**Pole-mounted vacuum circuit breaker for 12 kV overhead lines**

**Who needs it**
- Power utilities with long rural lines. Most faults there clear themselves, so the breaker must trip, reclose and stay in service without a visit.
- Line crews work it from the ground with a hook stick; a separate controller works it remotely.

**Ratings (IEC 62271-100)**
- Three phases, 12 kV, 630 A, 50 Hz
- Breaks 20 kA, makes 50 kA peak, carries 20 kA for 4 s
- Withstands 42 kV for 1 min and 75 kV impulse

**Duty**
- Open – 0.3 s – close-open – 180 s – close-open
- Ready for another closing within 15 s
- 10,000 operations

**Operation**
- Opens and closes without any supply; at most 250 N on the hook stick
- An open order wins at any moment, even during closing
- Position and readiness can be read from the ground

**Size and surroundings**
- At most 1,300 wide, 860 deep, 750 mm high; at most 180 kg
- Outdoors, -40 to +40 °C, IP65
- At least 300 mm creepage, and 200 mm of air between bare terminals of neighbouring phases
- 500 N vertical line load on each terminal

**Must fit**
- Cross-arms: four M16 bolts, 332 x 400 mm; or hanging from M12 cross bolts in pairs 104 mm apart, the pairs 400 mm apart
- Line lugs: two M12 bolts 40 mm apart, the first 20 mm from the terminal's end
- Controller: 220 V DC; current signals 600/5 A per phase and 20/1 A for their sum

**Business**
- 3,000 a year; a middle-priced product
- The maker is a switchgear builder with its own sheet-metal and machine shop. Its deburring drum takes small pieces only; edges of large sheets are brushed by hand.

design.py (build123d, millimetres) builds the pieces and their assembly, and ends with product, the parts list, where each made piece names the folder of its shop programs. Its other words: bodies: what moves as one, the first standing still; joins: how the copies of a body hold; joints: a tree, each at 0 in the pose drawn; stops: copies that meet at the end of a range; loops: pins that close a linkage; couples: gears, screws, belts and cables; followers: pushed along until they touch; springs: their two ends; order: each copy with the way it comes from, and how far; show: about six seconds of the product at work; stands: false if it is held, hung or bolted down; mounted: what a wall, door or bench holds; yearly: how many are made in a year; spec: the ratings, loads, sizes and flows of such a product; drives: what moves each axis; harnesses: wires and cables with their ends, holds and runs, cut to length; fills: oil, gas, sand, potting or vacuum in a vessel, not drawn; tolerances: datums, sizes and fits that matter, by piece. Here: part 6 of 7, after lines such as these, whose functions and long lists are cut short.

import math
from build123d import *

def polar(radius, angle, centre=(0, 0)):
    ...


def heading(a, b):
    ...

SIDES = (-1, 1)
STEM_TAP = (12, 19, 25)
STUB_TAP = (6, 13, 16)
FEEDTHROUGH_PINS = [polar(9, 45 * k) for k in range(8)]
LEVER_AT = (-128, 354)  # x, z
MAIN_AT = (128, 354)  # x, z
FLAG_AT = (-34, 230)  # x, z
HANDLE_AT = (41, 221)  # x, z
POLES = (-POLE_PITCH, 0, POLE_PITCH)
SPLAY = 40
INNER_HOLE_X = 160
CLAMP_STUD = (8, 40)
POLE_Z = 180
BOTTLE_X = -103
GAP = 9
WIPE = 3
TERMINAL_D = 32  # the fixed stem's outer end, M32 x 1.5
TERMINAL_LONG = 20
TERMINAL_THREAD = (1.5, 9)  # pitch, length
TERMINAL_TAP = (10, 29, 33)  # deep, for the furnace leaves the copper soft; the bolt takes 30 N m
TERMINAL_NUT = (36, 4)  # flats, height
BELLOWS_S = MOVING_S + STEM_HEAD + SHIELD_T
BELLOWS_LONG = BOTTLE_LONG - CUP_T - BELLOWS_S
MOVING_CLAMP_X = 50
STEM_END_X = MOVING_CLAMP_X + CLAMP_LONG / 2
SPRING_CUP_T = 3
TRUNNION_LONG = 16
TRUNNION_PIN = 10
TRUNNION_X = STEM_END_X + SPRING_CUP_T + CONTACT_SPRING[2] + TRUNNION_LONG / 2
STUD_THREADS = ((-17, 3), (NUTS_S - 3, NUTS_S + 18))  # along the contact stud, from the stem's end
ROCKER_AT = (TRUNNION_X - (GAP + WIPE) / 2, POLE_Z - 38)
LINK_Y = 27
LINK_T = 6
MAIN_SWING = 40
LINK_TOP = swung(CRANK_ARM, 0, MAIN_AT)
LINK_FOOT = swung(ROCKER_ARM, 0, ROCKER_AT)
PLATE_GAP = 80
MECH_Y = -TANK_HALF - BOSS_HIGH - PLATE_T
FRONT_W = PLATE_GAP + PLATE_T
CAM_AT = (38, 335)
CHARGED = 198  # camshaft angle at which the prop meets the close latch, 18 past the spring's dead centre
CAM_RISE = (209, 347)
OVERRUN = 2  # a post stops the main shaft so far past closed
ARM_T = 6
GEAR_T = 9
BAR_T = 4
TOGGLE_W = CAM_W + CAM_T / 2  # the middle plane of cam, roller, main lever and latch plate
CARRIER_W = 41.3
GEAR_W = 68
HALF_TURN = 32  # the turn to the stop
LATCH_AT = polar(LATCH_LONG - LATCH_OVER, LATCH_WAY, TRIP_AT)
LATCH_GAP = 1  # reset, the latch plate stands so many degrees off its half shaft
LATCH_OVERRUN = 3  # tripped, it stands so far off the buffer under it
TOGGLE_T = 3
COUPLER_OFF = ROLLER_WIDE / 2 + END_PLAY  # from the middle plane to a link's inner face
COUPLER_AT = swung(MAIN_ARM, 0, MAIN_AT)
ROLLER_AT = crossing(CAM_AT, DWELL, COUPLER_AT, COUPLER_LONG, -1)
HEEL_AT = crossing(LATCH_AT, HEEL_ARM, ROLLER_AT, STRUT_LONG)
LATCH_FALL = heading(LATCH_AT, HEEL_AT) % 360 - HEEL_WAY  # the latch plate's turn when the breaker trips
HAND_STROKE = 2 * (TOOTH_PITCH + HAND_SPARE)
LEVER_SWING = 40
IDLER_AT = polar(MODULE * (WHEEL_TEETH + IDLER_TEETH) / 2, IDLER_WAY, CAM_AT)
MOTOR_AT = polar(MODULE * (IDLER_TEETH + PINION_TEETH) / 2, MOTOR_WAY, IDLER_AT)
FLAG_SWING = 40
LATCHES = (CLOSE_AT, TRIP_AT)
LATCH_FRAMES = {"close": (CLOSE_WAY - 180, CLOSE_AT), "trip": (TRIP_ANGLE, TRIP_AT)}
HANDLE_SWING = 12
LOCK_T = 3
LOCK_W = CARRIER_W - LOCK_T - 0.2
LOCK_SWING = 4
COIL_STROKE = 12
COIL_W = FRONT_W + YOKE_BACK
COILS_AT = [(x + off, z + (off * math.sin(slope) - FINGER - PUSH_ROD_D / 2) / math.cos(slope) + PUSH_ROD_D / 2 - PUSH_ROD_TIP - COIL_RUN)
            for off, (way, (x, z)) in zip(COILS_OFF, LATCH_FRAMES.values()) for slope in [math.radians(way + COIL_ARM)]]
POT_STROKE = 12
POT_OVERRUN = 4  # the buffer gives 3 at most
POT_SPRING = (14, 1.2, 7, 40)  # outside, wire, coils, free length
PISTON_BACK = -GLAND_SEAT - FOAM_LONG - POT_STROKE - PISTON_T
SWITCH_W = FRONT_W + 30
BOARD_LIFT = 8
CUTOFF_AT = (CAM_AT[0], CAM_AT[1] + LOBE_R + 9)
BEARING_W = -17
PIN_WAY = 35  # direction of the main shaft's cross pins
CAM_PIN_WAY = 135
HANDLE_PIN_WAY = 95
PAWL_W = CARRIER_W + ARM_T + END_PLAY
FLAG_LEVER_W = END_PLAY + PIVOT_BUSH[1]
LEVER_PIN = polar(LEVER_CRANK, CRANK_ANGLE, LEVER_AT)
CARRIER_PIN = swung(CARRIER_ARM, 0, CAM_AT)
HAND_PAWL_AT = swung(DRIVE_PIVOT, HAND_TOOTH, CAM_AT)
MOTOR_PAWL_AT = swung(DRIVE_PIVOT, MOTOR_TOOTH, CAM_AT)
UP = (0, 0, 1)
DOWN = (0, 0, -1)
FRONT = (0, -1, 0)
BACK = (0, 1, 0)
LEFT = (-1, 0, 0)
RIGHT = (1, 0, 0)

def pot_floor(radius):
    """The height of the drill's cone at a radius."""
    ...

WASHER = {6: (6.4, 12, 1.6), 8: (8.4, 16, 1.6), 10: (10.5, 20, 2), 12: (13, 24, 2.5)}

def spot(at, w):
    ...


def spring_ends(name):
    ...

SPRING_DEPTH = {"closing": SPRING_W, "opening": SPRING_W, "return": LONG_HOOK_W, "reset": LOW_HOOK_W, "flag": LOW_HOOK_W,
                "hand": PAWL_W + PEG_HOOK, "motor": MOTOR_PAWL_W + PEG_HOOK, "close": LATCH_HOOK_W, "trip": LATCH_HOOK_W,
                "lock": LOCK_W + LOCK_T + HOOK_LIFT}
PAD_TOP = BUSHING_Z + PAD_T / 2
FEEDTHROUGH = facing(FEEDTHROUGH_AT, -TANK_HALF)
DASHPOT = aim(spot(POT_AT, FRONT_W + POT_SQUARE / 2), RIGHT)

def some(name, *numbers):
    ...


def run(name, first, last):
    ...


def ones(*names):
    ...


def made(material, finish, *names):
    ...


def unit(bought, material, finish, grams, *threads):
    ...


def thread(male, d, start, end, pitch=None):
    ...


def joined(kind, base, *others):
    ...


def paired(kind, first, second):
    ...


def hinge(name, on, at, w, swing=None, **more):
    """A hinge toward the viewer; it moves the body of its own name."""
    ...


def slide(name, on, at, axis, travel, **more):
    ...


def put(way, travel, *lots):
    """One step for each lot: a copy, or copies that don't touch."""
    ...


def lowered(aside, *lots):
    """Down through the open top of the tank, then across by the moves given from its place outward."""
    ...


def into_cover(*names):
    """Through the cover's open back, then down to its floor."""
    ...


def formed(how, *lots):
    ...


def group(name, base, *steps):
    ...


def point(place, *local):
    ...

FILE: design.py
def radial(angle):
    x, z = polar(1, angle)
    return (x, 0, z)


# ---------------------------------------------------------------- materials and bought parts
STAINLESS = "stainless steel 304"
POLISHED = "polished stainless steel"
A2 = {"finish": "stainless steel"}
PIECES = {
    **made(STAINLESS, POLISHED, "Tank shell", "Front wall", "Rear wall", "Rim angle", "Lid", "Lid strip", "Lid stiffener", "Lid hook",
           "Cover", "Side box", "Side box roof", "Side box floor", "Charging lever", "Switching lever", "Hook ring"),
    **made(STAINLESS, "stainless steel", "Foot", "Left foot", "Foot tie", "Boss", "Pillar", "Earth boss", "Bushing seat", "Front housing",
           "Rear housing", "Frame lug", "Side rail", "Brace", "Backing ring", "Hanger sleeve", "Socket pad", "Side box bar",
           "Wall rib", "End rib", "Cross rib", "Lid rib", "Pointer shaft", "Charging crank", "Pointer crank", "Stop sector",
           "Vapour shield", "Bellows shield", "Lid stop", "Cover stop", "Lever hub", "Seat lug", "Hasp"),
    **made("nickel alloy Kovar", "nickel", "Fixed cup", "Moving cup", "Shield ring"),
    **made("stainless steel 17-4PH", "stainless steel", "Charging shaft", "Switching shaft"),  # bar aged to H1150
    **made("stainless steel 316L", "stainless steel", "Bellows"),
    **made("stainless steel 420", "stainless steel", "Main shaft"),
    **made("mild steel S235", "galvanised steel", "Hanger channel", "Hanger plate", "Hanger clevis"),
    **made("structural steel S355", "zinc steel", "Rear plate", "Front plate", "Pawl carrier", "Charging link", "Release rocker"),
    **made("wear steel 450 HB", "blackened steel", "Coupler link", "Strut link", "Flag cam", "Flag lever"),
    **made("mild steel S235", "zinc steel", "Coil yoke", "Latch spacer"),
    **made("free-cutting steel 11SMnPb30", "zinc steel", "Frame post", "Long post", "Latch post", "Short post", "Crank post", "Pawl peg",
           "Cam spacer", "Spring cup", "Interlock post", "Dashpot body", "Buffer post", "Stay eccentric", "Prop spacer", "Low post",
           "Reset post"),
    **made("cold-heading steel C10C", "nickel", "Coil core", "Coil plunger"),
    **made("stainless steel 303", "stainless steel", "Push rod"),
    **made("steel C45", "zinc steel", "Pole crank", "Rocker", "Contact stud", "Idler post", "Latch pivot", "Interlock",
           "Backstop housing"),
    **made("alloy steel 42CrMo4", "blackened steel", "Charging wheel", "Drive pawl", "Closing prop", "Ratchet", "Trunnion",
           "Link pin", "Pawl pin", "Bar pin", "Spring anchor", "Camshaft", "Closing cam", "Half shaft", "Motor pinion",
           "Idler gear", "Drive disc", "Dashpot piston"),
    **made("alloy steel 42CrMo4", "zinc steel", "Opening arm", "Spring crank", "Main lever"),
    **made("case-hardening steel 16MnCr5", "blackened steel", "Latch plate", "Toggle pin", "Coupler pin"),
    **made("bolt steel 23MnB4", "blackened steel", "Crank pin"),
    **made("bearing steel 100Cr6", "bright steel", "Cam roller"),
    **made("bronze CuSn12", "bronze", "Carrier sleeve", "Wheel sleeve", "Dashpot gland"),
    **made("spring steel", "blackened steel", "Closing spring", "Opening spring", "Return spring", "Reset spring", "Pawl spring",
           "Flag spring", "Latch spring", "Contact spring", "Interlock spring", "Dashpot spring"),
    **made("aluminium A380", "aluminium", "Shaft flange"),
    **made("aluminium A380", "#b4c2d6 paint", "Clamp ring"),
    **made("aluminium 5052-H32", "aluminium", "Nameplate", "Position plate", "Charge plate"),
    **made("aluminium 5052-H32", "#f6cf12 paint", "Position pointer", "Charge pointer"),
    **made("aluminium 5052-H32", "#e0243c paint", "Earth plate"),
    **{name: {"folder": "tag", "material": "aluminium 5052-H32", "finish": f"{colour} paint"}
       for name, colour in (("Charge tag", "#f6dc12"), ("Open tag", "#22c3cc"), ("Close tag", "#e0243c"))},
    **made("copper ETP", "tin", "Straight conductor", "Splayed conductor"),
    **made("brass C360", "brass", "Transformer terminal", "Guide tube"),
    **made("brass C260", "brass", "Warning plate"),
    **made("copper CuCr1Zr", "copper", "Stem clamp"),
    **made("copper OFHC", "copper", "Fixed stem", "Moving stem"),
    **made("copper-chromium contact", "copper", "Contact", "Fixed contact"),
    **made("ceramic Al2O3", "white ceramic", "Ceramic"),
    **made("PA6", "white plastic", "Stem guide"),
    **made("PBT-GF30 V0", "black plastic", "Coil bobbin"),
    **made("cast epoxy", "#94a1b5 plastic", "Straight bushing", "Splayed bushing"),
    **made("silicone HTV", "#94a1b5 rubber", "Shed sleeve"),
    **made("cast epoxy", "#8a3b24 plastic", "Pole support", "Phase case", "Residual case"),
    **made("G10 laminate", "#b7c47e plastic", "Insulating link", "Shaft stay"),
    **made("pultruded GRP", "#b7c47e plastic", "Pivot rod"),
    **made("grain-oriented electrical steel", "#3f6fa8 paint", "Phase core"),
    **made("nanocrystalline iron ribbon", "#3f6fa8 paint", "Residual core"),
    **made("copper winding", "copper", "Phase winding", "Residual winding", "Coil winding"),
    **made("rubber PU", "#c98a2b rubber", "Buffer", "Latch buffer"),
    **made("foam", "black rubber", "Dashpot foam", "Cover gasket", "Side box gasket"),
    **made("PET", "black plastic", "Collar cushion"),
    **made("FR4", "green plastic", "Control board"),
    **{name: unit("planetary gear motor 60 mm, 220 V DC, 50 W, 20 rpm, 12 N m", "steel", finish, grams)
       for name, finish, grams in (("Motor case", "black paint", 1150), ("Motor shaft", "steel", 35))},
    **{name: unit("rotary auxiliary switch, 3 NO and 3 NC, 220 V DC 5 A, hollow shaft 16 with clamp collar", "bakelite", "black plastic",
                  grams) for name, grams in (("Auxiliary switch case", 170), ("Auxiliary switch rotor", 30))},
    **{name: unit("two-pole changeover limit switch with blow-out magnets, pin plunger, 250 V DC 5 A", "pbt", finish, grams)
       for name, finish, grams in (("Cut-off switch body", "black plastic", 13), ("Cut-off switch plunger", "red plastic", 0.1))},
    "Terminal block": unit("spring-clamp terminal strip with fixing flanges, 12 poles of 3 entries, 2.5 mm2, 500 V 24 A", "PA6",
                           "grey plastic", 55),
    "Transformer strip": unit("plug-in terminal strip with fixing flanges, 12 poles of 2 spring clamps and a socket, 500 V 24 A", "PA6",
                              "grey plastic", 55),
    "Transformer plug": unit("latching current transformer plug, 8 poles, shorts its four pairs before it parts, 500 V 20 A", "PA6",
                             "orange plastic", 45),
    "Stack shim": unit("shim ring 20 x 28 x 1, steel, DIN 988", "steel", "bright steel", 2.4),
    **{f"Spring washer M{d}": unit(f"spring lock washer M{d}, DIN 127 B, stainless", "stainless spring steel 301", "stainless steel", grams)
       for d, grams in ((8, 1.8), (12, 4.4))},
    **{name: unit(f"flexible copper braid strap 300 mm2, 50 x {long}, pressed round-edged ends, 800 A", "copper ETP", finish, grams)
       for long, parts in ((155, (("Flexible braid", "copper", 220), ("Braid moving end", "tin", 57), ("Braid fixed end", "tin", 52))),
                           (150, (("Fixed braid", "copper", 190), ("Braid stem end", "tin", 78), ("Braid pad end", "tin", 52))))
       for name, finish, grams in parts},
    "Stem nut": unit("hex lock nut M32x1.5, 36 across flats, 4 high", "brass", "nickel", 12,
                     thread(False, TERMINAL_D, 0, TERMINAL_NUT[1], TERMINAL_THREAD[0])),
    "Counter": unit("electromechanical pulse counter 220 V 1 W, continuous duty, five digits, front flange", "ABS", "black plastic", 45),
    "Control socket": unit("sealed circular flange socket, 19 pins, 250 V 10 A, four pairs self-shorting when unplugged", "aluminium",
                           "nickel", 130, thread(True, 39, 14, 30, 1.5)),
    "Socket cap": unit("screw cap M39 x 1.5 for a circular socket", "aluminium", "nickel", 40, thread(False, 39, 14, 35, 1.5)),
    **{name: unit("weld-in glass-sealed feedthrough, 8 pins, 500 V 10 A", *part)
       for name, *part in (("Feedthrough", STAINLESS, "stainless steel", 37), ("Feedthrough seal", "glass", "white ceramic", 13))},
    "Gas valve": unit("self-sealing gas fill valve M10 with bonded seal", STAINLESS, "stainless steel", 18, thread(True, 10, 0, -10)),
    "Rupture disc": unit("weld-on rupture disc DN40, 0.7 bar, with vacuum support", STAINLESS, "stainless steel", 110),
    "Desiccant": unit("molecular sieve cartridge 70 x 28 with M10 stud", "aluminium", "aluminium", 110, thread(True, 10, 0, -10)),
    "Getter": unit("zirconium alloy getter ring 46 x 38 on a stainless carrier", STAINLESS, "grey steel", 2),
    "Tie mount": unit("weld-on cable tie mount 26 x 8, stainless", STAINLESS, "stainless steel", 1.4),
    **{f"Conical washer M{d}": unit(f"conical spring washer DIN 6796 M{d}", "stainless spring steel 301", "stainless steel", grams)
       for d, grams in ((4, 0.4), (6, 1.4), (8, 3.1), (10, 6.5))},
    "Lid gasket": unit("round cord 7, EPDM 60 Shore A, vulcanised to a ring 1700 long", "rubber EPDM", "black rubber", 75),
    "Screw seal": unit("bonded seal M5, 5.7 x 10 x 1, nitrile in stainless", STAINLESS, "stainless steel", 0.4),
    "Cover plug": unit("sealing plug for a 20 hole", "TPE", "white plastic", 4),
    "Grommet": unit("rubber grommet 16 x 9.5 x 2.5", "rubber EPDM", "black rubber", 1.5),
    "Window grommet": unit("rubber grommet 60 x 53.5 x 2.5", "rubber EPDM", "black rubber", 6),
    **{f"{end} bearing {ring}": {"bought": f"BEARING {size}"} for end, size in (("Front", 6005), ("Rear", 6004))
       for ring in ("outer", "inner")},
    **{f"Backstop {ring}": unit("sprag clutch bearing CSK20P 2RS, 20 x 47 x 14, one-way, 50 N m, low-temperature grease",
                                "bearing steel 100Cr6", "bright steel", grams) for ring, grams in (("outer", 70), ("inner", 40))},
    **{f"Needle {part}": unit("drawn cup needle bearing HK1210, 12 x 16 x 10", material, "bright steel", grams)
       for part, material, grams in (("cup", "case-hardened sheet steel", 2.53),
                                     ("cage", "bearing steel 100Cr6 needles in a steel cage", 2.07))},
    "Lip seal": unit("rotary gas seal 25 x 40 x 7, sprung lip, EPDM for SF6, -50 C, 2 bar", "rubber EPDM", "black rubber", 11.8),
    "Rod seal": unit("rod seal 8 x 14 x 4, nbr in a steel case", "rubber", "black rubber", 1),
    "Bore circlip": unit("constant-section retaining ring for a 47 bore, groove 49.5 x 1.85", "spring steel", "blackened steel", 6.5),
    "Shaft circlip": unit("constant-section retaining ring for a 20 shaft, groove 19 x 1.3", "spring steel", "blackened steel", 1.3),
    "Bearing circlip": unit("constant-section retaining ring for a 25 shaft, groove 23.9 x 1.3", "spring steel", "blackened steel", 2.2),
    **{f"Bush {d}": unit(f"flanged composite bush {d} x {size}", "steel with bronze and PTFE lining", "bronze", grams)
       for d, size, grams in ((25, "28 x 11.5, flange 35", 15), (20, "23 x 11.5, flange 30", 12), (16, "18 x 12, flange 24", 6),
                              (12, "14 x 7, flange 20", 3))},
    **{name: unit(f"hardened dowel pin {size}, steel, ISO 8734", "hardened steel, 60 HRC", "ground steel", grams)
       for name, size, grams in (("Stop pin", "6 m6 x 35", 7.8), ("Kick-out pin", "6 m6 x 24", 5.3))},
    "Key": unit("parallel key DIN6885 A 6 x 6 x 70, steel C45", "steel C45", "bright steel", 19),
    "Backstop key": unit("low parallel key DIN 6885-3 A 6 x 4 x 14, steel C45", "steel C45", "bright steel", 2.4),
    **{f"Cross pin {d}": unit(f"slotted spring pin ISO 8752 {d} x {length}, heavy duty", "spring steel", "blackened steel", grams)
       for d, length, grams in ((8, 40, 8.9), (6, 40, 5.4), (4, 24, 1.4))},
    **{name: unit(f"weld stud M{d} x {length}, ISO 13918 PT, stainless A2", STAINLESS, "stainless steel", grams, thread(True, d, 2, length))
       for name, d, length, grams in (("Lid stud", 8, 30, 10), ("Clamp stud", *CLAMP_STUD, 13), ("Cover stud", 6, 16, 3),
                                      ("Counter stud", 4, 10, 1))},
    **{f"Standoff M{d}": unit(f"hexagon standoff M{d} x {length}, male and female", "steel", "nickel", grams, thread(True, d, 0, -stud),
                              thread(False, d, length, length - 2.2 * d))
       for d, length, stud, grams in ((3, BOARD_LIFT, 6, 1.5), (5, SWITCH_W - FRONT_W, 6, 12))},
    **{name: {"bought": size}
       for name, size in (("Lever pin", "ISO2338 6x18"), ("Dashpot dowel", "ISO2338 6x16"), ("Seat dowel", "ISO2338 8x16"),
                          ("Interlock pin", "ISO2338 6x16"), ("Flag pin", "ISO2338 6x16"),
                          ("Bushing O-ring", "ORING 62x4"), ("Flange O-ring", "ORING 66x2"), ("Socket O-ring", "ORING 36x2"),
                          ("Shaft O-ring", "ORING 13x2"), ("Adjusting nut", "ISO4035 M12"))},
    **{name: {"bought": size, **A2} for name, size in (("Hanger bolt", "ISO4017 M12x60"), ("Earth bolt", "ISO4017 M12x25"),
                                                       ("Clamp screw", "ISO4762 M8x45"), ("Support screw", "ISO4762 M10x25"),
                                                       ("Pad screw", "ISO7380 M10x30"), ("Dome nut", "DIN1587 M10"),
                                                       ("Sunk screw", "ISO10642 M8x16"), ("Rivet", "RIVET 2x6"),
                                                       ("Nameplate rivet", "RIVET 2x5"))},
    **{f"E-clip {d}": {"bought": f"DIN6799 {d}"} for d in (4, 6, 8, 12)},
    **{f"Washer M{d}": {"bought": f"ISO7089 M{d}", **A2} for d in WASHER},
    **{f"Nut M{d}": {"bought": f"ISO4032 M{d}", **A2} for d in (4, 6, 8, 12)},
    **{f"Bolt {size}": {"bought": f"ISO4017 {size}", **A2} for size in ("M4x8", "M6x12", "M8x16", "M8x20", "M10x16", "M10x35")},
    **{f"Screw {size}": {"bought": f"ISO7045 {size}", **A2} for size in ("M5x14", "M5x10", "M4x8", "M3x6", "M3x25")},
}
for riveted in ("Coil core", "Crank pin", "Toggle pin", "Coupler pin"):
    PIECES[riveted]["set"] = True
PIECES["Contact stud"]["threads"] = [thread(True, STEM_TAP[0], *ends) for ends in STUD_THREADS]
PIECES["Motor shaft"]["threads"] = [thread(False, STUB_TAP[0], 0, STUB_TAP[1])]
PIECES["Fixed stem"]["threads"] = [thread(True, TERMINAL_D, -TERMINAL_LONG, TERMINAL_THREAD[1] - TERMINAL_LONG, TERMINAL_THREAD[0]),
                                   thread(False, TERMINAL_TAP[0], -TERMINAL_LONG, TERMINAL_TAP[1] - TERMINAL_LONG)]
PIECES["Moving stem"]["threads"] = [thread(False, STEM_TAP[0], STEM_END_X - BOTTLE_X, STEM_END_X - BOTTLE_X - STEM_TAP[1])]

# ---------------------------------------------------------------- bodies and joins
PHASES = list(zip((1, 2, 3), "ABC", POLES))
RELEASES = list(enumerate(LATCH_FRAMES, 1))
ON_KEY = ones("Flag cam", "Closing prop", "Prop spacer", "Closing cam", "Carrier sleeve", "Ratchet", "Cam spacer", "Drive disc",
              "Wheel sleeve")
BODIES = {
    "tank": ["Tank shell-1"],
    "charging lever": [*ones("Charging lever", "Charging shaft", "Charging crank", "Crank post", "Hook ring", "Charge tag", "Bolt M6x12"),
                       "Lever hub-1", "Conical washer M6-1", "Bar pin-2", "E-clip 6-4", *run("Rivet", 1, 2), *run("Shaft O-ring", 1, 2)],
    "charging link": ["Charging link-1"],
    "pawl carrier": [*ones("Pawl carrier", "Pawl pin", "Bar pin", "Short post"), *some("E-clip 6", 1, 3), "Pawl spring-1"],
    "hand pawl": ["Drive pawl-1", "Pawl peg-1"],
    "motor pawl": ["Drive pawl-2", "Pawl peg-2"],
    "charging wheel": ["Charging wheel-1", "Pawl pin-2", "Short post-2", "E-clip 6-2", "Pawl spring-2"],
    "idler": ["Idler gear-1", "Bush 12-3"],

    "motor": [*ones("Motor shaft", "Motor pinion"), "Conical washer M6-6", "Bolt M6x12-5"],
    "camshaft": [*ones("Camshaft", "Key", "Spring crank", "Crank pin", "Cross pin 6", "Shaft circlip", "Stack shim", "Backstop key",
                       "Backstop inner"), *ON_KEY],
    "flag lever": ["Flag lever-1", "Bush 16-10"],
    "charge pointer": [*ones("Charge pointer", "Pointer shaft", "Pointer crank", "Flag pin"), "Bolt M6x12-4", "Conical washer M6-4",
                       "Short post-3", *run("Shaft O-ring", 5, 6)],
    "switching lever": [*ones("Switching lever", "Switching shaft", "Stop sector", "Release rocker", "Cross pin 4", "Open tag",
                              "Close tag"), "Bolt M6x12-2", "Conical washer M6-2", *run("Lever pin", 1, 3), *run("Hook ring", 2, 3),
                        "Lever hub-2", *run("Rivet", 3, 6), *run("Shaft O-ring", 7, 8)],
    **{f"{name} latch": [f"Half shaft-{n}", f"E-clip 12-{n}", f"Short post-{n + 3}"] for n, name in RELEASES},
    **{f"{name} coil": [f"Coil plunger-{n}", f"Push rod-{n}", f"E-clip 4-{n}"] for n, name in RELEASES},
    "interlock": ["Interlock-1", "Short post-6"],
    "dashpot": ["Dashpot piston-1"],
    "cut-off switch": ["Cut-off switch plunger-1"],
    "main shaft": [*ones("Main shaft", "Main lever", "Interlock pin", "Opening arm", "Position pointer",
                         "Auxiliary switch rotor", "Front bearing inner", "Rear bearing inner"), *run("Bearing circlip", 1, 2),
                   "Crank pin-2", "Bolt M4x8-9", "Conical washer M4-9", "Bolt M6x12-3", "Conical washer M6-3",
                   *run("Pole crank", 1, 3), *run("Link pin", 4, 6),
                   *some("E-clip 8", 4, 5, 6, 10, 11, 12), *run("Cross pin 8", 1, 5), *run("Shaft O-ring", 3, 4)],
    "coupler": ["Coupler pin-1", *run("Coupler link", 1, 2)],
    "strut": [*run("Strut link", 1, 2), *run("Toggle pin", 1, 2), "Needle cage-1"],
    "cam roller": ones("Cam roller", "Needle cup"),
    "latch plate": [*ones("Latch plate", "Reset post"), "Bush 16-9"],
    **{f"front link {p}": some("Insulating link", n) for n, p, _ in PHASES},
    **{f"rear link {p}": some("Insulating link", n + 3) for n, p, _ in PHASES},
    **{f"rocker {p}": [*some("Rocker", n, n + 3), f"Link pin-{n}", *some("E-clip 8", n, n + 6)] for n, p, _ in PHASES},
    **{f"trunnion {p}": [f"Trunnion-{n}"] for n, p, _ in PHASES},
    **{f"contact {p}": [*(f"{name}-{n}" for name in ("Moving stem", "Contact", "Bellows shield", "Stem clamp", "Braid moving end",
                                                     "Contact stud", "Spring cup")), *some("Adjusting nut", n, n + 3),
                        *run("Clamp screw", 2 * n - 1, 2 * n), *run("Conical washer M8", 2 * n - 1, 2 * n)] for n, p, _ in PHASES},
}

BUSHINGS = run("Straight bushing", 1, 2) + run("Splayed bushing", 1, 4)
CONDUCTORS = run("Straight conductor", 1, 2) + run("Splayed conductor", 1, 4)
TRANSFORMERS = {name: run("Transformer terminal", 2 * k + 1, 2 * k + 2)
                for k, name in enumerate([("Phase", 1), ("Phase", 2), ("Phase", 3), ("Residual", 1)])}
FEET = ones("Left foot", "Foot")
JOINS = [
    # TIG seams, stitched along ribs and ties; studs by capacitor discharge; backing rings, lid strips, tie mounts and getters spot-welded
    *[join for n, rim, inner in ((1, 4, run("Pillar", 1, 6)), (2, 2, run("Pillar", 7, 10))) for join in joined(
        "weld", f"Tank shell-{n}", *ones("Front wall", "Rear wall"), f"Rim angle-{rim}", FEET[n - 1], *run("Boss", 7 + 2 * n, 8 + 2 * n),
        *run("Seat lug", 12 * n - 11, 12 * n), *inner, *run("Bushing seat", 3 * n - 2, 3 * n), *run("Frame lug", 4 * n - 3, 4 * n))],
    *joined("weld", "Tank shell-1", "Tank shell-2", "Earth boss-1"),
    *[join for n in range(1, 7) for join in joined("weld", f"Bushing seat-{n}", *run("Seat lug", 4 * n - 3, 4 * n))],
    *paired("weld", run("Seat lug", 1, 24), run("Clamp stud", 1, 24)),
    *[join for n in (1, 2) for join in joined("weld", FEET[n - 1], *run("Foot tie", 1, 3))
      + joined("weld", f"Tank shell-{n}", *run("Foot tie", 2, 3))],
    *paired("weld", run("End rib", 1, 2), ones("Front wall", "Rear wall")),
    *[join for rib, wall in zip(run("Wall rib", 1, 4), ones("Front wall", "Rear wall") * 2)
      for join in joined("weld", rib, wall, *run("Tank shell", 1, 2))],
    *[join for ring in (0, 2) for n in (1, 2)
      for join in joined("weld", f"Cross rib-{ring + n}", f"Tank shell-{n}", *run("Wall rib", ring + 1, ring + 2))],
    *joined("weld", "Front wall-1", *ones("Rim angle", "Front housing", "Feedthrough"), *run("Boss", 5, 8), *run("Cover stud", 1, 12)),
    *joined("weld", "Rear wall-1", "Rim angle-3", "Rear housing-1", "Rupture disc-1", *run("Boss", 13, 14)),
    *joined("weld", "Rim angle-1", *run("Boss", 1, 2), *some("Rim angle", 2, 4)),
    *joined("weld", "Rim angle-3", *run("Boss", 3, 4), *some("Rim angle", 2, 4)),
    *joined("weld", "Rim angle-4", *run("Lid stud", 1, 4)), *joined("weld", "Rim angle-2", *run("Lid stud", 5, 8)),
    *joined("weld", "Lid-1", *run("Lid strip", 1, 2), *run("Lid stiffener", 1, 2), *run("Lid rib", 1, 6)),
    ["Lid-1", "Lid gasket-1", "glue"],
    *paired("weld", run("Lid hook", 1, 2), run("Lid strip", 1, 2)),
    *paired("weld", run("Brace", 1, 4), some("Side rail", 1, 1, 2, 2)),
    *joined("weld", "Hanger channel-1", *run("Hanger plate", 1, 2), *run("Hanger clevis", 1, 2)),
    *joined("weld", "Cover-1", *run("Backing ring", 1, 4), *run("Side box bar", 1, 3), "Socket pad-1", "Boss-15", "Cover stud-13",
            "Tie mount-9", *run("Counter stud", 1, 2), "Hasp-1"),
    *joined("weld", "Side box-1", "Side box roof-1", "Side box floor-1"),
    *paired("weld", run("Hook ring", 1, 3), ones("Charging lever", "Switching lever", "Switching lever")),
    *paired("weld", run("Lever hub", 1, 2), ones("Charging lever", "Switching lever")),
    *paired("weld", ones("Charging crank", "Pointer crank", "Stop sector"), ones("Charging shaft", "Pointer shaft", "Switching shaft")),
    *joined("glue", "Cover-1", *ones("Position plate", "Charge plate", "Warning plate", "Side box gasket")),
    ["Front wall-1", "Earth plate-1", "glue"], *paired("glue", run("Clamp ring", 1, 6), run("Collar cushion", 1, 6)),
    # Stays and eccentrics stay loose until the main shaft is in; then a wicking adhesive locks them
    *joined("glue", "Pivot rod-1", "Pole support-1", *run("Shaft stay", 1, 2)),
    *paired("glue", run("Shaft stay", 1, 2), run("Stay eccentric", 1, 2)),
    *paired("press", [*run("Stay eccentric", 1, 2), "Front plate-1"], run("Bush 25", 1, 3)),
    *paired("overmould", BUSHINGS, CONDUCTORS), *paired("overmould", run("Shed sleeve", 1, 6), BUSHINGS),
    *[join for kind, n in TRANSFORMERS
      for join in ([f"{kind} winding-{n}", f"{kind} core-{n}", "glue"], [f"{kind} case-{n}", f"{kind} winding-{n}", "overmould"])],
    *[[f"{kind} {piece}-{n}", terminal, how] for (kind, n), pair in TRANSFORMERS.items() for terminal in pair
      for piece, how in (("winding", "solder"), ("case", "overmould"))],
    *paired("weld", run("Getter", 1, 3), run("Fixed cup", 1, 3)),
    *joined("weld", "Tank shell-1", *run("Tie mount", 1, 3)), *joined("weld", "Front wall-1", *run("Tie mount", 4, 8)),
    # Each bellows is brazed to its moving stem's shield as well, which belongs to another body
    *[[a, b, "braze"] for n, _, _ in PHASES for a, b in (
        (f"Fixed contact-{n}", f"Fixed stem-{n}"), (f"Fixed stem-{n}", f"Fixed cup-{n}"), (f"Fixed cup-{n}", f"Ceramic-{n}"),
        (f"Ceramic-{n}", f"Shield ring-{n}"), (f"Vapour shield-{n}", f"Shield ring-{n}"), (f"Shield ring-{n}", f"Ceramic-{n + 3}"),
        (f"Ceramic-{n + 3}", f"Moving cup-{n}"), (f"Bellows-{n}", f"Moving cup-{n}"), (f"Contact-{n}", f"Moving stem-{n}"),
        (f"Bellows shield-{n}", f"Moving stem-{n}"))],
    *paired("glue", run("Stem guide", 1, 3), run("Moving cup", 1, 3)),
    *paired("press", run("Link pin", 1, 3) * 2 + run("Link pin", 4, 6), run("Rocker", 1, 6) + run("Pole crank", 1, 3)),
    *paired("press", run("Cross pin 8", 1, 5), run("Pole crank", 1, 3) + ones("Main lever", "Opening arm")),
    *paired("press", ones("Cross pin 6", "Cross pin 4"), ones("Spring crank", "Release rocker")),
    *joined("press", "Release rocker-1", *run("Lever pin", 1, 3)),
    *joined("press", "Front housing-1", *run("Lip seal", 1, 2)),
    *paired("press", ones("Main shaft", "Rear housing", "Backstop housing", "Cam roller"),
            ones("Front bearing inner", "Rear bearing outer", "Backstop outer", "Needle cup")),
    *joined("press", "Rear plate-1", *ones("Idler post", "Latch pivot", "Interlock post", "Long post"), *run("Bush 16", 1, 3),
            *run("Bush 12", 1, 2), *run("Spring anchor", 1, 2), *run("Low post", 1, 2), "Buffer post-3"),
    *joined("press", "Front plate-1", "Bush 20-1", *ones("Kick-out pin", "Dashpot dowel"), *run("Bush 16", 4, 8), *run("Stop pin", 1, 2),
            *run("Latch post", 1, 2), *run("Buffer post", 1, 2)),
    *joined("press", "Pawl carrier-1", *ones("Pawl pin", "Bar pin", "Short post")),
    *joined("press", "Charging wheel-1", "Pawl pin-2", "Short post-2"),
    *paired("press", ["Bar pin-2", "Bush 12-3", *run("Bush 16", 9, 10), *ones("Flag pin", "Interlock pin", "Reset post")],
            ones("Charging crank", "Idler gear", "Latch plate", "Flag lever", "Pointer crank", "Main lever", "Latch plate")),
    *joined("press", "Camshaft-1", *ones("Key", "Backstop key")),
    *joined("stake", "Coupler pin-1", *run("Coupler link", 1, 2)),
    *[join for pin in run("Toggle pin", 1, 2) for join in joined("stake", pin, *run("Strut link", 1, 2))],
    *paired("stake", run("Crank pin", 1, 2), ones("Spring crank", "Opening arm")),
    *paired("press", [*run("Pawl peg", 1, 2), *run("Short post", 3, 6), "Crank post-1"],
            [*run("Drive pawl", 1, 2), "Pointer crank-1", *run("Half shaft", 1, 2), *ones("Interlock", "Charging crank")]),
    *[[f"{a}-{n}", f"{b}-{n}", how] for n, _ in RELEASES for a, b, how in (
        ("Coil core", "Coil yoke", "stake"), ("Coil core", "Guide tube", "press"), ("Push rod", "Coil plunger", "press"),
        ("Coil winding", "Coil bobbin", "glue"))],
    *joined("press", "Dashpot gland-1", "Dashpot body-1", "Rod seal-1"), ["Dashpot gland-1", "Dashpot foam-1", "glue"],
    *paired("press", some("Frame post", 3, 7) + run("Buffer post", 1, 3), run("Buffer", 1, 2) + run("Latch buffer", 1, 3)),
    ["Auxiliary switch rotor-1", "Main shaft-1", "clamp"],
    *paired("clamp", run("Stem clamp", 1, 3), run("Moving stem", 1, 3)),
    *paired("snap", ones("Bore circlip", "Shaft circlip"), ones("Front housing", "Camshaft")),
    *joined("snap", "Main shaft-1", *run("Bearing circlip", 1, 2)), ["Transformer plug-1", "Transformer strip-1", "snap"],
]

# ---------------------------------------------------------------- motion
RELEASED = {f"{name} coil": COIL_STROKE for name in LATCH_FRAMES}
RESET = round(-LATCH_FALL - LATCH_GAP, 2)
JOINTS = [
    hinge("charging lever", "tank", LEVER_AT, PLATE_GAP, [0, LEVER_SWING]),
    hinge("charging link", "charging lever", LEVER_PIN, PAWL_W + BAR_T / 2, [-41, 0]),
    # Pawl carrier, charging wheel and interlock run on the camshaft's bronze sleeves; their angles count from the tank
    hinge("pawl carrier", "tank", CAM_AT, CARRIER_W + ARM_T / 2, [0, HAND_STROKE + 1]),
    hinge("hand pawl", "pawl carrier", HAND_PAWL_AT, SPRING_DEPTH["hand"], [-12, 1]),
    hinge("motor", "tank", MOTOR_AT, FRONT_W),
    hinge("idler", "tank", IDLER_AT, GEAR_W + 3),
    hinge("charging wheel", "tank", CAM_AT, GEAR_W + GEAR_T / 2),
    hinge("motor pawl", "charging wheel", MOTOR_PAWL_AT, SPRING_DEPTH["motor"], [-12, 1]),
    # The pawls turn the camshaft, one way only; its cam lets the latch plate reset, and lifts the main shaft through the latched toggle.
    hinge("camshaft", "tank", CAM_AT, PLATE_GAP, after=RELEASED, holds_by=ones("Backstop inner", "Backstop outer")),
    hinge("flag lever", "tank", IDLER_AT, FLAG_LEVER_W + BAR_T / 2, [-14, 0.5]),
    hinge("charge pointer", "tank", FLAG_AT, PLATE_GAP, [-2, FLAG_SWING + 4]),
    slide("cut-off switch", "tank", spot(CUTOFF_AT, FRONT_W + BOARD_LIFT + 5.15), UP, 2.2),
    hinge("switching lever", "tank", HANDLE_AT, PLATE_GAP, [-HANDLE_SWING, HANDLE_SWING]),
    *[slide(f"{name} coil", "tank", spot(at, COIL_W), UP, COIL_STROKE) for name, at in zip(LATCH_FRAMES, COILS_AT)],
    *[hinge(f"{name} latch", "tank", at, PLATE_GAP, [0, HALF_TURN]) for name, at in zip(LATCH_FRAMES, LATCHES)],
    hinge("interlock", "tank", CAM_AT, LOCK_W + LOCK_T / 2, [0, LOCK_SWING + 0.4]),
    slide("dashpot", "tank", list(DASHPOT.position), RIGHT, POT_STROKE, range=[-POT_OVERRUN, POT_STROKE]),
    hinge("main shaft", "tank", MAIN_AT, BEARING_W + 6, [0, MAIN_SWING + OVERRUN], axis=BACK,
          after={**RELEASED, "camshaft": CAM_RISE[0] + 4, "latch plate": RESET + 6}),
    hinge("latch plate", "tank", LATCH_AT, TOGGLE_W, [RESET, LATCH_OVERRUN], after={"camshaft": CHARGED, "main shaft": 0}),
    hinge("coupler", "main shaft", COUPLER_AT, TOGGLE_W, [-33, 40]),
    hinge("strut", "coupler", ROLLER_AT, TOGGLE_W + COUPLER_OFF + TOGGLE_T / 2, [-30, 45]),
    hinge("cam roller", "strut", ROLLER_AT, TOGGLE_W),
    *[joint for _, p, y in PHASES for joint in (
        hinge(f"front link {p}", "main shaft", LINK_TOP, MECH_Y - y + LINK_Y + LINK_T / 2, [0, 52]),
        hinge(f"rear link {p}", "main shaft", LINK_TOP, MECH_Y - y - LINK_Y - LINK_T / 2, [0, 52]),
        hinge(f"rocker {p}", "tank", ROCKER_AT, MECH_Y - y, [0, 19]),
        slide(f"trunnion {p}", "tank", [TRUNNION_X, y, POLE_Z], LEFT, GAP + WIPE + 0.5),
        slide(f"contact {p}", f"trunnion {p}", [TRUNNION_X, y, POLE_Z], RIGHT, WIPE + 0.5))],
]
LOOPS = [
    {"between": ["charging link", "pawl carrier"], "at": spot(CARRIER_PIN, PAWL_W + BAR_T / 2), "axis": FRONT},
    {"between": ["strut", "latch plate"], "at": spot(HEEL_AT, TOGGLE_W), "axis": FRONT},
    *[{"between": [f"{side} link {p}", f"rocker {p}"], "at": [LINK_FOOT[0], y + s * (LINK_Y + LINK_T / 2), LINK_FOOT[1]], "axis": FRONT}
      for _, p, y in PHASES for side, s in zip(("front", "rear"), SIDES)],
    *[{"between": [f"rocker {p}", f"trunnion {p}"], "type": "slot", "at": [TRUNNION_X, y, POLE_Z], "axis": FRONT,
       "along": radial(heading(ROCKER_AT, (TRUNNION_X, POLE_Z)))} for _, p, y in PHASES],
]
FOLLOWERS = [
    *[{"joint": f"contact {p}", "between": [f"Contact-{n}", f"Fixed contact-{n}"], "toward": -1} for n, p, _ in PHASES],
    {"joint": "hand pawl", "between": ["Drive pawl-1", "Ratchet-1"], "toward": 1},
    {"joint": "motor pawl", "between": ["Drive pawl-2", "Drive disc-1", "Kick-out pin-1"], "toward": 1},
    {"joint": "flag lever", "between": ["Flag lever-1", "Flag cam-1"], "toward": -1},
    {"joint": "charge pointer", "between": ["Flag pin-1", "Flag lever-1"], "toward": 1},
    {"joint": "close latch", "between": ["Half shaft-1", "Push rod-1", "Lever pin-1"], "toward": -1},
    {"joint": "trip latch", "between": ["Half shaft-2", "Push rod-2", "Lever pin-2", "Latch plate-1"], "toward": -1},
    {"joint": "interlock", "between": ["Interlock-1", "Interlock pin-1", "Half shaft-1"], "toward": 1},
    {"joint": "dashpot", "between": ["Dashpot piston-1", "Opening arm-1"], "toward": 1},
    {"joint": "cut-off switch", "between": ["Cut-off switch plunger-1", "Spring crank-1"], "toward": -1},
]
STOPS = [
    *[{"joint": "charging lever", "at": at, "between": ["Charging crank-1", f"Frame post-{n}"]} for n, at in ((1, 0), (2, LEVER_SWING))],
    *[{"joint": "switching lever", "at": s * HANDLE_SWING, "between": ["Stop sector-1", "Frame post-6"]} for s in SIDES],
    {"joint": "main shaft", "at": 0, "between": ["Main lever-1", "Buffer-1"]},
    {"joint": "main shaft", "at": MAIN_SWING + OVERRUN, "between": ["Main lever-1", "Frame post-4"]},
    *[{"joint": "latch plate", "at": at, "between": ["Latch plate-1", stop]}
      for stop, at in (("Buffer-2", RESET), ("Latch buffer-3", LATCH_OVERRUN))],
    *[{"joint": f"{name} latch", "at": at, "between": [f"Half shaft-{n}", f"{piece}-{n}"]} for n, name in RELEASES
      for piece, at in (("Stop pin", 0), ("Latch buffer", HALF_TURN))],
    *[{"joint": f"{name} coil", "at": at, "between": [f"{piece}-{n}", f"Coil core-{n}"]} for n, name in RELEASES
      for piece, at in (("E-clip 4", 0), ("Coil plunger", COIL_STROKE))],
    *[{"joint": "dashpot", "at": at, "between": ones("Dashpot piston", piece)}
      for piece, at in (("Dashpot body", -POT_OVERRUN), ("Dashpot gland", POT_STROKE))],
    {"joint": "interlock", "at": LOCK_SWING + 0.4, "between": ["Interlock-1", "Half shaft-1"]},
    *[{"joint": f"contact {p}", "at": 0, "between": [f"Adjusting nut-{n}", f"Trunnion-{n}"]} for n, p, _ in PHASES],
]
SPRINGS = [
    *[{"copy": copy, "from": [moved, spring_ends(name)[0]], "to": [held, spring_ends(name)[1]]} for copy, name, moved, held in (
        ("Closing spring-1", "closing", "camshaft", "tank"), ("Opening spring-1", "opening", "main shaft", "tank"),
        ("Return spring-1", "return", "charging lever", "tank"), ("Reset spring-1", "reset", "latch plate", "tank"),
        ("Pawl spring-1", "hand", "hand pawl", "pawl carrier"), ("Pawl spring-2", "motor", "motor pawl", "charging wheel"),
        ("Latch spring-1", "close", "close latch", "tank"), ("Latch spring-2", "trip", "trip latch", "tank"),
        ("Interlock spring-1", "lock", "interlock", "tank"), ("Flag spring-1", "flag", "charge pointer", "tank"))],
    {"copy": "Dashpot spring-1", "from": ["tank", point(DASHPOT, 0, 0, pot_floor(POT_SPRING[0] / 2))],
     "to": ["dashpot", point(DASHPOT, 0, 0, PISTON_BACK)]},
    *[spring for n, p, y in PHASES for spring in (
        {"copy": f"Contact spring-{n}", "from": [f"contact {p}", [STEM_END_X + SPRING_CUP_T, y, POLE_Z]],
         "to": [f"trunnion {p}", [TRUNNION_X - TRUNNION_LONG / 2, y, POLE_Z]]},
        {"copy": f"Flexible braid-{n}", "from": [f"contact {p}", [MOVING_CLAMP_X, y, PAD_TOP]], "to": ["tank", [INNER_HOLE_X, y, PAD_TOP]]},
        {"copy": f"Bellows-{n}", "from": [f"contact {p}", [BOTTLE_X + BELLOWS_S, y, POLE_Z]],
         "to": ["tank", [BOTTLE_X + BELLOWS_S + BELLOWS_LONG, y, POLE_Z]]})],
]

# ---------------------------------------------------------------- order of assembly
# The bearing housings and the floor's bosses are welded in one jig, and the housings are bored in line afterwards. Every thread in the
# tank and under the cover gets thread locker, but for those that carry current, which have conical washers. Seals, cam, latches, pawls,
# gears and spring hooks get a low-temperature grease.
WELD_TANK = [
    {"put": ["Tank shell-1"]}, *put(RIGHT, 20, "Tank shell-2"),
    *put(LEFT, 40, run("Bushing seat", 1, 3), run("Seat lug", 1, 12), run("Clamp stud", 1, 12), run("Pillar", 7, 10),
         run("Frame lug", 1, 4), "Earth boss-1"),
    *put(RIGHT, 40, run("Bushing seat", 4, 6), run("Seat lug", 13, 24), run("Clamp stud", 13, 24), run("Pillar", 1, 6),
         run("Frame lug", 5, 8), run("Tie mount", 1, 3)),
    *put(UP, 40, run("Boss", 9, 12)),
    *put(FRONT, 60, "Front wall-1", "Front housing-1", ones("Feedthrough", "Feedthrough seal"), run("Boss", 5, 8),
         run("Cover stud", 1, 12)),
    *put(BACK, 40, run("Tie mount", 4, 8), "Rear wall-1", ["Rupture disc-1", "Boss-14"]), *put(FRONT, 40, ["Rear housing-1", "Boss-13"]),
    *lowered([[0, 175, 0]], ["End rib-1", *some("Wall rib", 1, 3)]), *lowered([[0, -40, 0]], ["End rib-2", *some("Wall rib", 2, 4)]),
    *lowered([[40, 0, 0]], some("Cross rib", 1, 3)), *lowered([[-40, 0, 0]], some("Cross rib", 2, 4)),
    *put(UP, 50, *run("Rim angle", 1, 4), run("Lid stud", 1, 8)), *put(FRONT, 30, run("Boss", 1, 2)), *put(BACK, 30, run("Boss", 3, 4)),
    *put(DOWN, 80, FEET, run("Foot tie", 1, 3)), *put(FRONT, 20, "Earth plate-1"),
]


def fit_bushing(n, side, splay):
    """Cushion and clamp ring go over the epoxy core before the sheds are moulded on."""
    way, path = (side, 0, 0), [[side * x, splay * y, 0] for x, y in (polar(15, 9.5), polar(73, 30), polar(165, SPLAY), (140, 0))]
    k = (5 if side > 0 else 2) + splay
    rings = group(f"clamp {n}", f"Clamp ring-{k}", *put((-side, 0, 0), 30, f"Collar cushion-{k}"))
    rings += [{"put": [f"@clamp {n}"], "path": path}]
    bushing = group(f"bushing {n}", CONDUCTORS[n - 1], *put(UP, 80, BUSHINGS[n - 1]), *rings, *put(UP, 130, f"Shed sleeve-{n}"))
    return bushing + put(way, 130, f"@bushing {n}")


FIT_BUSHINGS = [
    *put(LEFT, 30, run("Bushing O-ring", 1, 3), run("Seat dowel", 1, 3)),
    *put(RIGHT, 30, run("Bushing O-ring", 4, 6), run("Seat dowel", 4, 6)),
    *[step for n, (side, splay) in enumerate(((-1, 0), (1, 0), (-1, -1), (-1, 1), (1, 1), (1, -1)), 1)
      for step in fit_bushing(n, side, splay)],
    *put(LEFT, 20, run("Conical washer M8", 7, 18), run("Nut M8", 17, 28)),
    *put(RIGHT, 20, run("Conical washer M8", 19, 30), run("Nut M8", 29, 40)),
    *[step for kind, n in TRANSFORMERS
      for step in group(f"{kind} transformer {n}", f"{kind} core-{n}", *formed("wound", f"{kind} winding-{n}"),
                        *put(UP, 20, TRANSFORMERS[kind, n]), *formed("poured", f"{kind} case-{n}"))
      + lowered([[200, 0, 0], [10, -POLES[n - 1] / 3, 0]] if kind == "Phase" else [[-200, 0, 0]], [f"@{kind} transformer {n}"])],
    *lowered([[90, 0, 0]], run("Washer M8", 17, 22), run("Bolt M8x20", 9, 14)),
    *lowered([[-90, 0, 0]], run("Washer M8", 23, 26), run("Bolt M8x20", 15, 18)),
    *lowered([[0, 0, 12], [40, 0, 0]], run("Conical washer M4", 1, 6), run("Bolt M4x8", 1, 6)),
    *lowered([[0, 0, 12], [-40, 0, 0]], run("Conical washer M4", 7, 8), run("Bolt M4x8", 7, 8)),
]


def build_pole(n):
    """Brazes an interrupter, and builds it and its rocker into the support."""
    return [
        *group(f"interrupter {n}", f"Fixed stem-{n}", *put(RIGHT, 170, f"Fixed cup-{n}", f"Getter-{n}", f"Fixed contact-{n}",
                                                           f"Ceramic-{n}", f"Shield ring-{n}", f"Vapour shield-{n}", f"Ceramic-{n + 3}"),
               *group(f"moving end {n}", f"Moving stem-{n}", *put(LEFT, 20, f"Contact-{n}"),
                      *put(RIGHT, 120, f"Bellows shield-{n}", f"Bellows-{n}", f"Moving cup-{n}")),
               *put(RIGHT, 100, f"@moving end {n}", f"Stem guide-{n}")),
        {"put": [f"@interrupter {n}"], "path": [[42, 0, 0], [0, 0, 120]]},
        *put(LEFT, 40, f"Stem nut-{n}", [f"{name}-{n}" for name in ("Braid stem end", "Fixed braid", "Braid pad end")],
             f"Conical washer M10-{n + 6}", f"Bolt M10x35-{n}"),
        *put(RIGHT, 30, f"Stem clamp-{n}"),
        *group(f"linkage {n}", f"Link pin-{n}", *put(FRONT, 30, f"Rocker-{n}"),
               *put(BACK, 70, f"Trunnion-{n}", f"Rocker-{n + 3}", f"Insulating link-{n + 3}"),
               *put(FRONT, 70, f"Link pin-{n + 3}", f"Pole crank-{n}", f"Insulating link-{n}"),
               *put(LEFT, 20, some("E-clip 8", n, n + 3, n + 6, n + 9))),
        {"put": [f"@linkage {n}"], "path": [[TRUNNION_PIN + 1, 0, 0], [0, 0, 130]]},
        *put(UP, 60, f"Spring cup-{n}", f"Contact spring-{n}"),
        *put(RIGHT, 100, f"Contact stud-{n}", f"Adjusting nut-{n}", f"Adjusting nut-{n + 3}"),
    ]


FIT_POLES = [
    *group("poles", "Pole support-1", *[step for n, _, _ in PHASES for step in build_pole(n)],
           *[step for n in (1, 2)
             for step in group(f"stay {n}", f"Shaft stay-{n}", *put(BACK, 20, f"Stay eccentric-{n}"), *put(FRONT, 20, f"Bush 25-{n}"))
             + put(UP, 130, f"@stay {n}")],
           *put(FRONT, 400, "Pivot rod-1")),
    *put(UP, 480, "@poles", run("Washer M10", 5, 8), run("Support screw", 1, 4)),
    *put(FRONT, 45, ones("Rear bearing outer", "Rear bearing inner"), "Lip seal-1", "Lip seal-2"),
    *group("main shaft", "Main shaft-1", *put(FRONT, 240, "Bearing circlip-1", ones("Front bearing outer", "Front bearing inner"),
                                              "Bearing circlip-2")),
    *put(FRONT, 500, "@main shaft", "Bore circlip-1"), *put(radial(PIN_WAY), 45, run("Cross pin 8", 1, 3)),
]


def fit_release(n, name):
    """Puts a half shaft through both plates, builds its coil, and screws that on under its arm."""
    return [
        *group(f"{name} latch", f"Half shaft-{n}", *put(BACK, 20, f"Short post-{n + 3}")), *put(FRONT, 130, f"@{name} latch"),
        *put(DOWN, 130, f"E-clip 12-{n}"),
        *group(f"{name} bobbin", f"Coil bobbin-{n}", *formed("wound", f"Coil winding-{n}")),
        *group(f"{name} core", f"Coil core-{n}", *put(DOWN, 30, f"Guide tube-{n}")),
        *group(f"{name} plunger", f"Coil plunger-{n}", *put(UP, 20, f"Push rod-{n}")),
        *group(f"{name} coil", f"Coil yoke-{n}", *put(FRONT, 50, f"@{name} bobbin"), *put(DOWN, 100, f"@{name} core", f"@{name} plunger"),
               *put(LEFT, 15, f"E-clip 4-{n}")),
        *put(FRONT, 120, f"@{name} coil", run("Screw M5x10", 9 + 2 * n, 10 + 2 * n)),
    ]


# The mechanism is built, wired and run in on the bench, with its main lever on a mandrel, which the main shaft then pushes out.
# A screw puller stretches the two main springs over their posts.
BUILD_MECHANISM = [
    *group("backstop", "Backstop housing-1", *put(FRONT, 30, ones("Backstop outer", "Backstop inner"))),
    *put(BACK, 30, "@backstop", run("Screw M5x10", 19, 24)),
    *group("flag lever", "Flag lever-1", *put(BACK, 20, "Bush 16-10"), *put(FRONT, 30, "Idler post-1")),
    *group("camshaft", "Camshaft-1", *put(BACK, 30, "Stack shim-1", "Shaft circlip-1"), *put(RIGHT, 15, ones("Key", "Backstop key"))),
    *put(FRONT, 30, [*run("Bush 16", 1, 3), *run("Bush 12", 1, 2)], "@flag lever",
         ["Latch pivot-1", *some("Frame post", 1, 2, 4, 5, 6, 7)], "@camshaft"),
    *put(BACK, 150, [*run("Spring anchor", 1, 2), *run("Low post", 1, 2), *ones("Long post", "Interlock post"), "Buffer post-3"],
         some("Bolt M8x16", 1, 2, 4, 5, 6, 7)),
    *put(FRONT, 110, ["Buffer-2", "Latch buffer-3"]),
    *group("pointer drive", "Pointer shaft-1", *put(BACK, 40, "Pointer crank-1", ["Flag pin-1", "Short post-3"])),
    *group("main lever", "Main lever-1", *put(FRONT, 20, "Interlock pin-1")),
    *group("cam roller", "Cam roller-1", *put(FRONT, 20, ones("Needle cup", "Needle cage"))),
    *group("latch plate", "Latch plate-1", *put(BACK, 30, ["Bush 16-9", "Reset post-1"])),
    *group("toggle", "Strut link-1", *put(FRONT, 40, run("Toggle pin", 1, 2), "Coupler link-1", "Coupler pin-1", "@cam roller",
                                          "@main lever", "@latch plate", "Coupler link-2", "Strut link-2"),
           *put(LEFT, 30, "Closing cam-1")),
    *group("hand drive", "Pawl carrier-1", *put(FRONT, 20, ones("Pawl pin", "Bar pin", "Short post"), "Drive pawl-1", "Pawl peg-1",
                                                "Pawl spring-1"), *put(LEFT, 15, "E-clip 6-1")),
    *group("lever drive", "Charging shaft-1", *put(BACK, 70, "Charging crank-1"), *put(FRONT, 20, ["Bar pin-2", "Crank post-1"])),
    *put(FRONT, 230, "Flag cam-1", "@pointer drive", "Closing prop-1", "Prop spacer-1", "@toggle",
         ones("Reset spring", "Flag spring", "Latch spacer")),
    *group("interlock", "Interlock-1", *put(FRONT, 20, "Short post-6")),
    *group("switching shaft", "Switching shaft-1", *put(BACK, 70, "Stop sector-1")),
    *put(FRONT, 120, "Carrier sleeve-1", "@interlock", "@hand drive", "Ratchet-1", "@lever drive", "Charging link-1",
         ones("Return spring", "Interlock spring"), "@switching shaft"),
    *put(LEFT, 15, run("E-clip 6", 3, 4)),
    *group("motor pawl", "Drive pawl-2", *put(FRONT, 20, "Pawl peg-2")),
    *group("motor drive", "Charging wheel-1", *put(BACK, 20, ["Pawl pin-2", "Short post-2"], "@motor pawl", "Pawl spring-2"),
           *put(LEFT, 15, "E-clip 6-2")),
    *group("idler", "Idler gear-1", *put(BACK, 20, "Bush 12-3")),
    *put(FRONT, 60, "Cam spacer-1", "Drive disc-1", "@motor drive", "Wheel sleeve-1", "@idler"),
    *group("gland", "Dashpot gland-1", *put(LEFT, 20, "Dashpot foam-1"), *put(RIGHT, 20, "Rod seal-1")),
    *group("dashpot", "Dashpot body-1", *put(RIGHT, 70, "Dashpot spring-1", "Dashpot piston-1", "@gland")),
    *group("front frame", "Front plate-1",
           *put(BACK, 40, ["Bush 20-1", "Bush 25-3", *run("Bush 16", 4, 8)],
                [*run("Stop pin", 1, 2), *run("Latch post", 1, 2), *run("Buffer post", 1, 2),
                 *ones("Kick-out pin", "Dashpot dowel")]), *put(BACK, 90, "Frame post-3", "Buffer-1"),
           *put(FRONT, 20, run("Latch buffer", 1, 2), "Sunk screw-1", "@dashpot"), *put(BACK, 20, run("Bolt M8x16", 14, 15))),
    {"group": "motor", "steps": [{"put": ones("Motor case", "Motor shaft")},
                                 *put(BACK, 40, "Motor pinion-1", "Conical washer M6-6", "Bolt M6x12-5")]},
    *group("spring crank", "Spring crank-1", *put(FRONT, 20, "Crank pin-1")),
    *put(FRONT, 150, "@front frame", run("Bolt M8x16", 8, 13), "@spring crank"), *put(BACK, 20, "Bolt M8x16-3"),
    *put(radial(CAM_PIN_WAY), 45, "Cross pin 6-1"),
    *[step for n, name in RELEASES for step in fit_release(n, name)],
    *put(FRONT, 120, "@motor", run("Screw M5x10", 1, 4), run("Standoff M3", 1, 6) + run("Standoff M5", 1, 2),
         "Terminal block-1", "Control board-1", ones("Cut-off switch body", "Cut-off switch plunger"),
         run("Screw M3x6", 1, 4) + run("Screw M3x25", 1, 2)),
    *group("release rocker", "Release rocker-1", *put(BACK, 20, run("Lever pin", 1, 3))),
    *put(FRONT, 120, run("Screw M5x10", 7, 8), "@release rocker"),
    *put(radial(HANDLE_PIN_WAY), 30, "Cross pin 4-1"),
    *put(FRONT, 120, run("Latch spring", 1, 2), "Closing spring-1"),
]
# Its four bolts go in from the sides, between the plates. A screw press that bears on the lever's boss pushes each cross pin in.
FIT_MECHANISM = [
    *group("mechanism", "Rear plate-1", *BUILD_MECHANISM), *put(FRONT, 230, "@mechanism"),
    *[{"put": run("Bolt M10x16", n, n + 1), "path": [[0, -20, 0], [s * 60, 0, 0]]} for n, s in zip((5, 7), SIDES)],
    *[{"put": [f"{name}-11"], "path": [[0, -20, 0], [0, 0, -70]]} for name in ("Conical washer M4", "Bolt M4x8")],
    *group("opening arm", "Opening arm-1", *put(FRONT, 20, "Crank pin-2")), *put(FRONT, 150, "@opening arm"),
    *put(radial(PIN_WAY), 45, run("Cross pin 8", 4, 5)),
    *put(FRONT, 120, run("Conical washer M4", 9, 10), run("Bolt M4x8", 9, 10), "Opening spring-1",
         ones("Auxiliary switch case", "Auxiliary switch rotor"), run("Screw M5x10", 5, 6)),
]
# The adjusting nuts set each pole's wipe with the mechanism on, while the troughs are still open above them.
CONNECT_POLES = [
    *lowered([[0, 0, 25], [-90, 0, 0]], *[[f"{name}-{n}" for name in ("Flexible braid", "Braid moving end", "Braid fixed end")]
                                          for n, _, _ in PHASES]), *put(UP, 400, run("Conical washer M8", 1, 6)),
    *lowered([[0, 0, 60], [0, 50, 0]], run("Washer M10", 9, 14), run("Pad screw", 1, 6)), *put(UP, 400, run("Clamp screw", 1, 6)),
    *lowered([[0, 0, -18], [0, 52, 0]], run("Washer M10", 15, 20), run("Conical washer M10", 1, 6), run("Dome nut", 1, 6)),
]
CLOSE_UP = [
    *lowered([[0, -60, 0]], ["Desiccant-1"]),
    *group("lid", "Lid-1", *put(UP, 20, run("Lid strip", 1, 2), run("Lid stiffener", 1, 2), run("Lid hook", 1, 2)),
           *put(DOWN, 40, run("Lid rib", 1, 6), "Lid gasket-1")),
    *put(UP, 50, run("Lid stop", 1, 8), "@lid", run("Washer M8", 1, 8), run("Spring washer M8", 1, 8), run("Nut M8", 1, 8)),
    *put(BACK, 20, "Gas valve-1"),
    *group("cover", "Cover-1", *put(BACK, 220, run("Backing ring", 1, 4), run("Counter stud", 1, 2)), *put(UP, 20, "Boss-15"),
           *into_cover("Cover stud-13", "Tie mount-9"), *put(DOWN, 20, "Socket pad-1"), *put(FRONT, 20, "Hasp-1"),
           *put(LEFT, 30, run("Side box bar", 1, 3), ones("Side box gasket", "Grommet", "Window grommet"), "Transformer strip-1",
                run("Screw M5x10", 9, 10)),
           *put(UP, 20, "Gas valve-2"), *put(FRONT, 20, ones("Cover plug", "Position plate", "Charge plate", "Warning plate")),
           *put(BACK, 220, "Counter-1", run("Conical washer M4", 12, 13), run("Nut M4", 1, 2)),
           *put(DOWN, 40, "Socket O-ring-1", "Control socket-1", run("Screw M4x8", 1, 4), "Socket cap-1"),
           *into_cover("Conical washer M6-5", "Nut M6-13")),
    *put(FRONT, 260, run("Cover stop", 1, 12), "Cover gasket-1", "@cover"),
    *put(FRONT, 230, *[run(name, 2, 6) + run(name, 10, 12) for name in ("Washer M6", "Nut M6")]),
    *[{"put": some(name, *lot), "path": [[0, -20, 0], aside]} for lot, aside in (((1,), [0, 0, -60]), ((7, 8, 9), [-60, 0, 0]))
      for name in ("Washer M6", "Nut M6")],
    *put(FRONT, 50, some("Shaft O-ring", 1, 3, 5, 7), some("Shaft O-ring", 2, 4, 6, 8), run("Flange O-ring", 1, 4),
         run("Shaft flange", 1, 4), run("Screw seal", 1, 12), run("Screw M5x14", 1, 12)),
    *group("side box", "Side box-1", *put(UP, 20, "Side box roof-1"), *put(DOWN, 20, "Side box floor-1")),
    *put(LEFT, 12, "Transformer plug-1"), *put(LEFT, 90, "@side box"),
    *put(FRONT, 20, run("Screw seal", 13, 14), run("Screw M5x10", 15, 16)),
    *put(DOWN, 20, run("Screw seal", 15, 16), run("Screw M5x10", 17, 18)),
    *group("charging lever", "Charging lever-1", *put(BACK, 20, "Lever hub-1"),
           *put(FRONT, 20, "Hook ring-1", "Charge tag-1", run("Rivet", 1, 2))),
    *group("switching lever", "Switching lever-1", *put(BACK, 20, "Lever hub-2"),
           *put(FRONT, 20, run("Hook ring", 2, 3), ones("Open tag", "Close tag"), run("Rivet", 3, 6))),
    *put(FRONT, 30, ones("Position pointer", "Charge pointer"), run("Conical washer M6", 3, 4), run("Bolt M6x12", 3, 4), "@charging lever",
         "@switching lever", run("Conical washer M6", 1, 2), run("Bolt M6x12", 1, 2)),
    *[step for n, way in ((1, LEFT), (2, RIGHT))
      for step in group(f"side frame {n}", f"Side rail-{n}", *put(DOWN, 40, run("Brace", 2 * n - 1, 2 * n)))
      + put(way, 50, f"@side frame {n}")],
    *[step for way, other, lot in ((FRONT, BACK, (2, 4, 5, 7)), (BACK, FRONT, (1, 3, 6, 8)))
      for step in put(way, 25, some("Washer M8", *(8 + n for n in lot)), some("Bolt M8x20", *lot))
      + put(other, 20, some("Nut M8", *(8 + n for n in lot)))],
    *group("hanger", "Hanger channel-1", *put(DOWN, 40, run("Hanger plate", 1, 2)), *put(UP, 20, run("Hanger clevis", 1, 2)),
           *put(UP, 40, run("Hanger sleeve", 1, 4)), *put(BACK, 70, run("Hanger bolt", 1, 4)),
           *put(FRONT, 30, "Nameplate-1", run("Nameplate rivet", 1, 4), run("Washer M12", 1, 4), run("Nut M12", 1, 4))),
    *put(UP, 80, "@hanger"), *put(FRONT, 25, run("Washer M10", 1, 2), run("Bolt M10x16", 1, 2)),
    *put(BACK, 25, run("Washer M10", 3, 4), run("Bolt M10x16", 3, 4)),
    *put(LEFT, 30, "Washer M12-5", "Spring washer M12-1", "Earth bolt-1"),
]

# ---------------------------------------------------------------- wiring
SECONDARIES = [f"{phase}-S{k}" for phase in "ABCN" for k in (1, 2)]
PHASE_COLOURS = {"A": "yellow", "B": "green", "C": "red", "N": "blue"}
# Each net's wire and its steady current; the coils take 3.6 A for some 60 ms only.
NETS = {
    **{net: (f"2.5 mm2 PTFE {PHASE_COLOURS[net[0]] if net[-1] == '1' else 'black'}", 1 if net[0] == "N" else 5.25) for net in SECONDARIES},
    **{net: (f"0.75 mm2 {colour}", amps) for colour, amps, nets in (
        ("red", 0.25, ("+220V", "MOT+", "MOTOR")), ("blue", 0.25, ("0V",)),
        ("brown", 0.1, ("CLOSE", "CL+", "CL_FREE", "CL_OUT", "CL_COIL", "PUMP")),
        ("orange", 0.1, ("TRIP", "TR+", "TR_COIL")), ("grey", 0.01, ("COM", "CLOSED", "OPEN", "CHARGED"))) for net in nets},
    "PE": ("2.5 mm2 green-yellow", 0),
}


def wire(net, start, end, amps=None):
    return [net, start, end, NETS[net][0], amps or NETS[net][1]]


def numbered(places):
    return {str(n): at for n, at in enumerate(places, 1)}


def terminals(copy, by, place, out, pins):
    """A harness's end at single terminals, given by name in the frame of their piece."""
    middle = [sum(values) / len(pins) for values in zip(*pins.values())]
    return {"on": copy, "by": by, "at": point(place, *middle), "out": out, "pins": {name: point(place, *at) for name, at in pins.items()}}


def leads(copy, at, w, out):
    return {"on": copy, "by": "lead", "at": spot(at, w), "out": out, "row": FRONT, "pitch": 3}


def plug(ref):
    return {"board": "Control board-1", "ref": ref, "out": FRONT, "keyed": "coding pins"}


def gland(out, end):
    return terminals("Feedthrough seal-1", "solder", FEEDTHROUGH, out, numbered((*at, end) for at in FEEDTHROUGH_PINS))
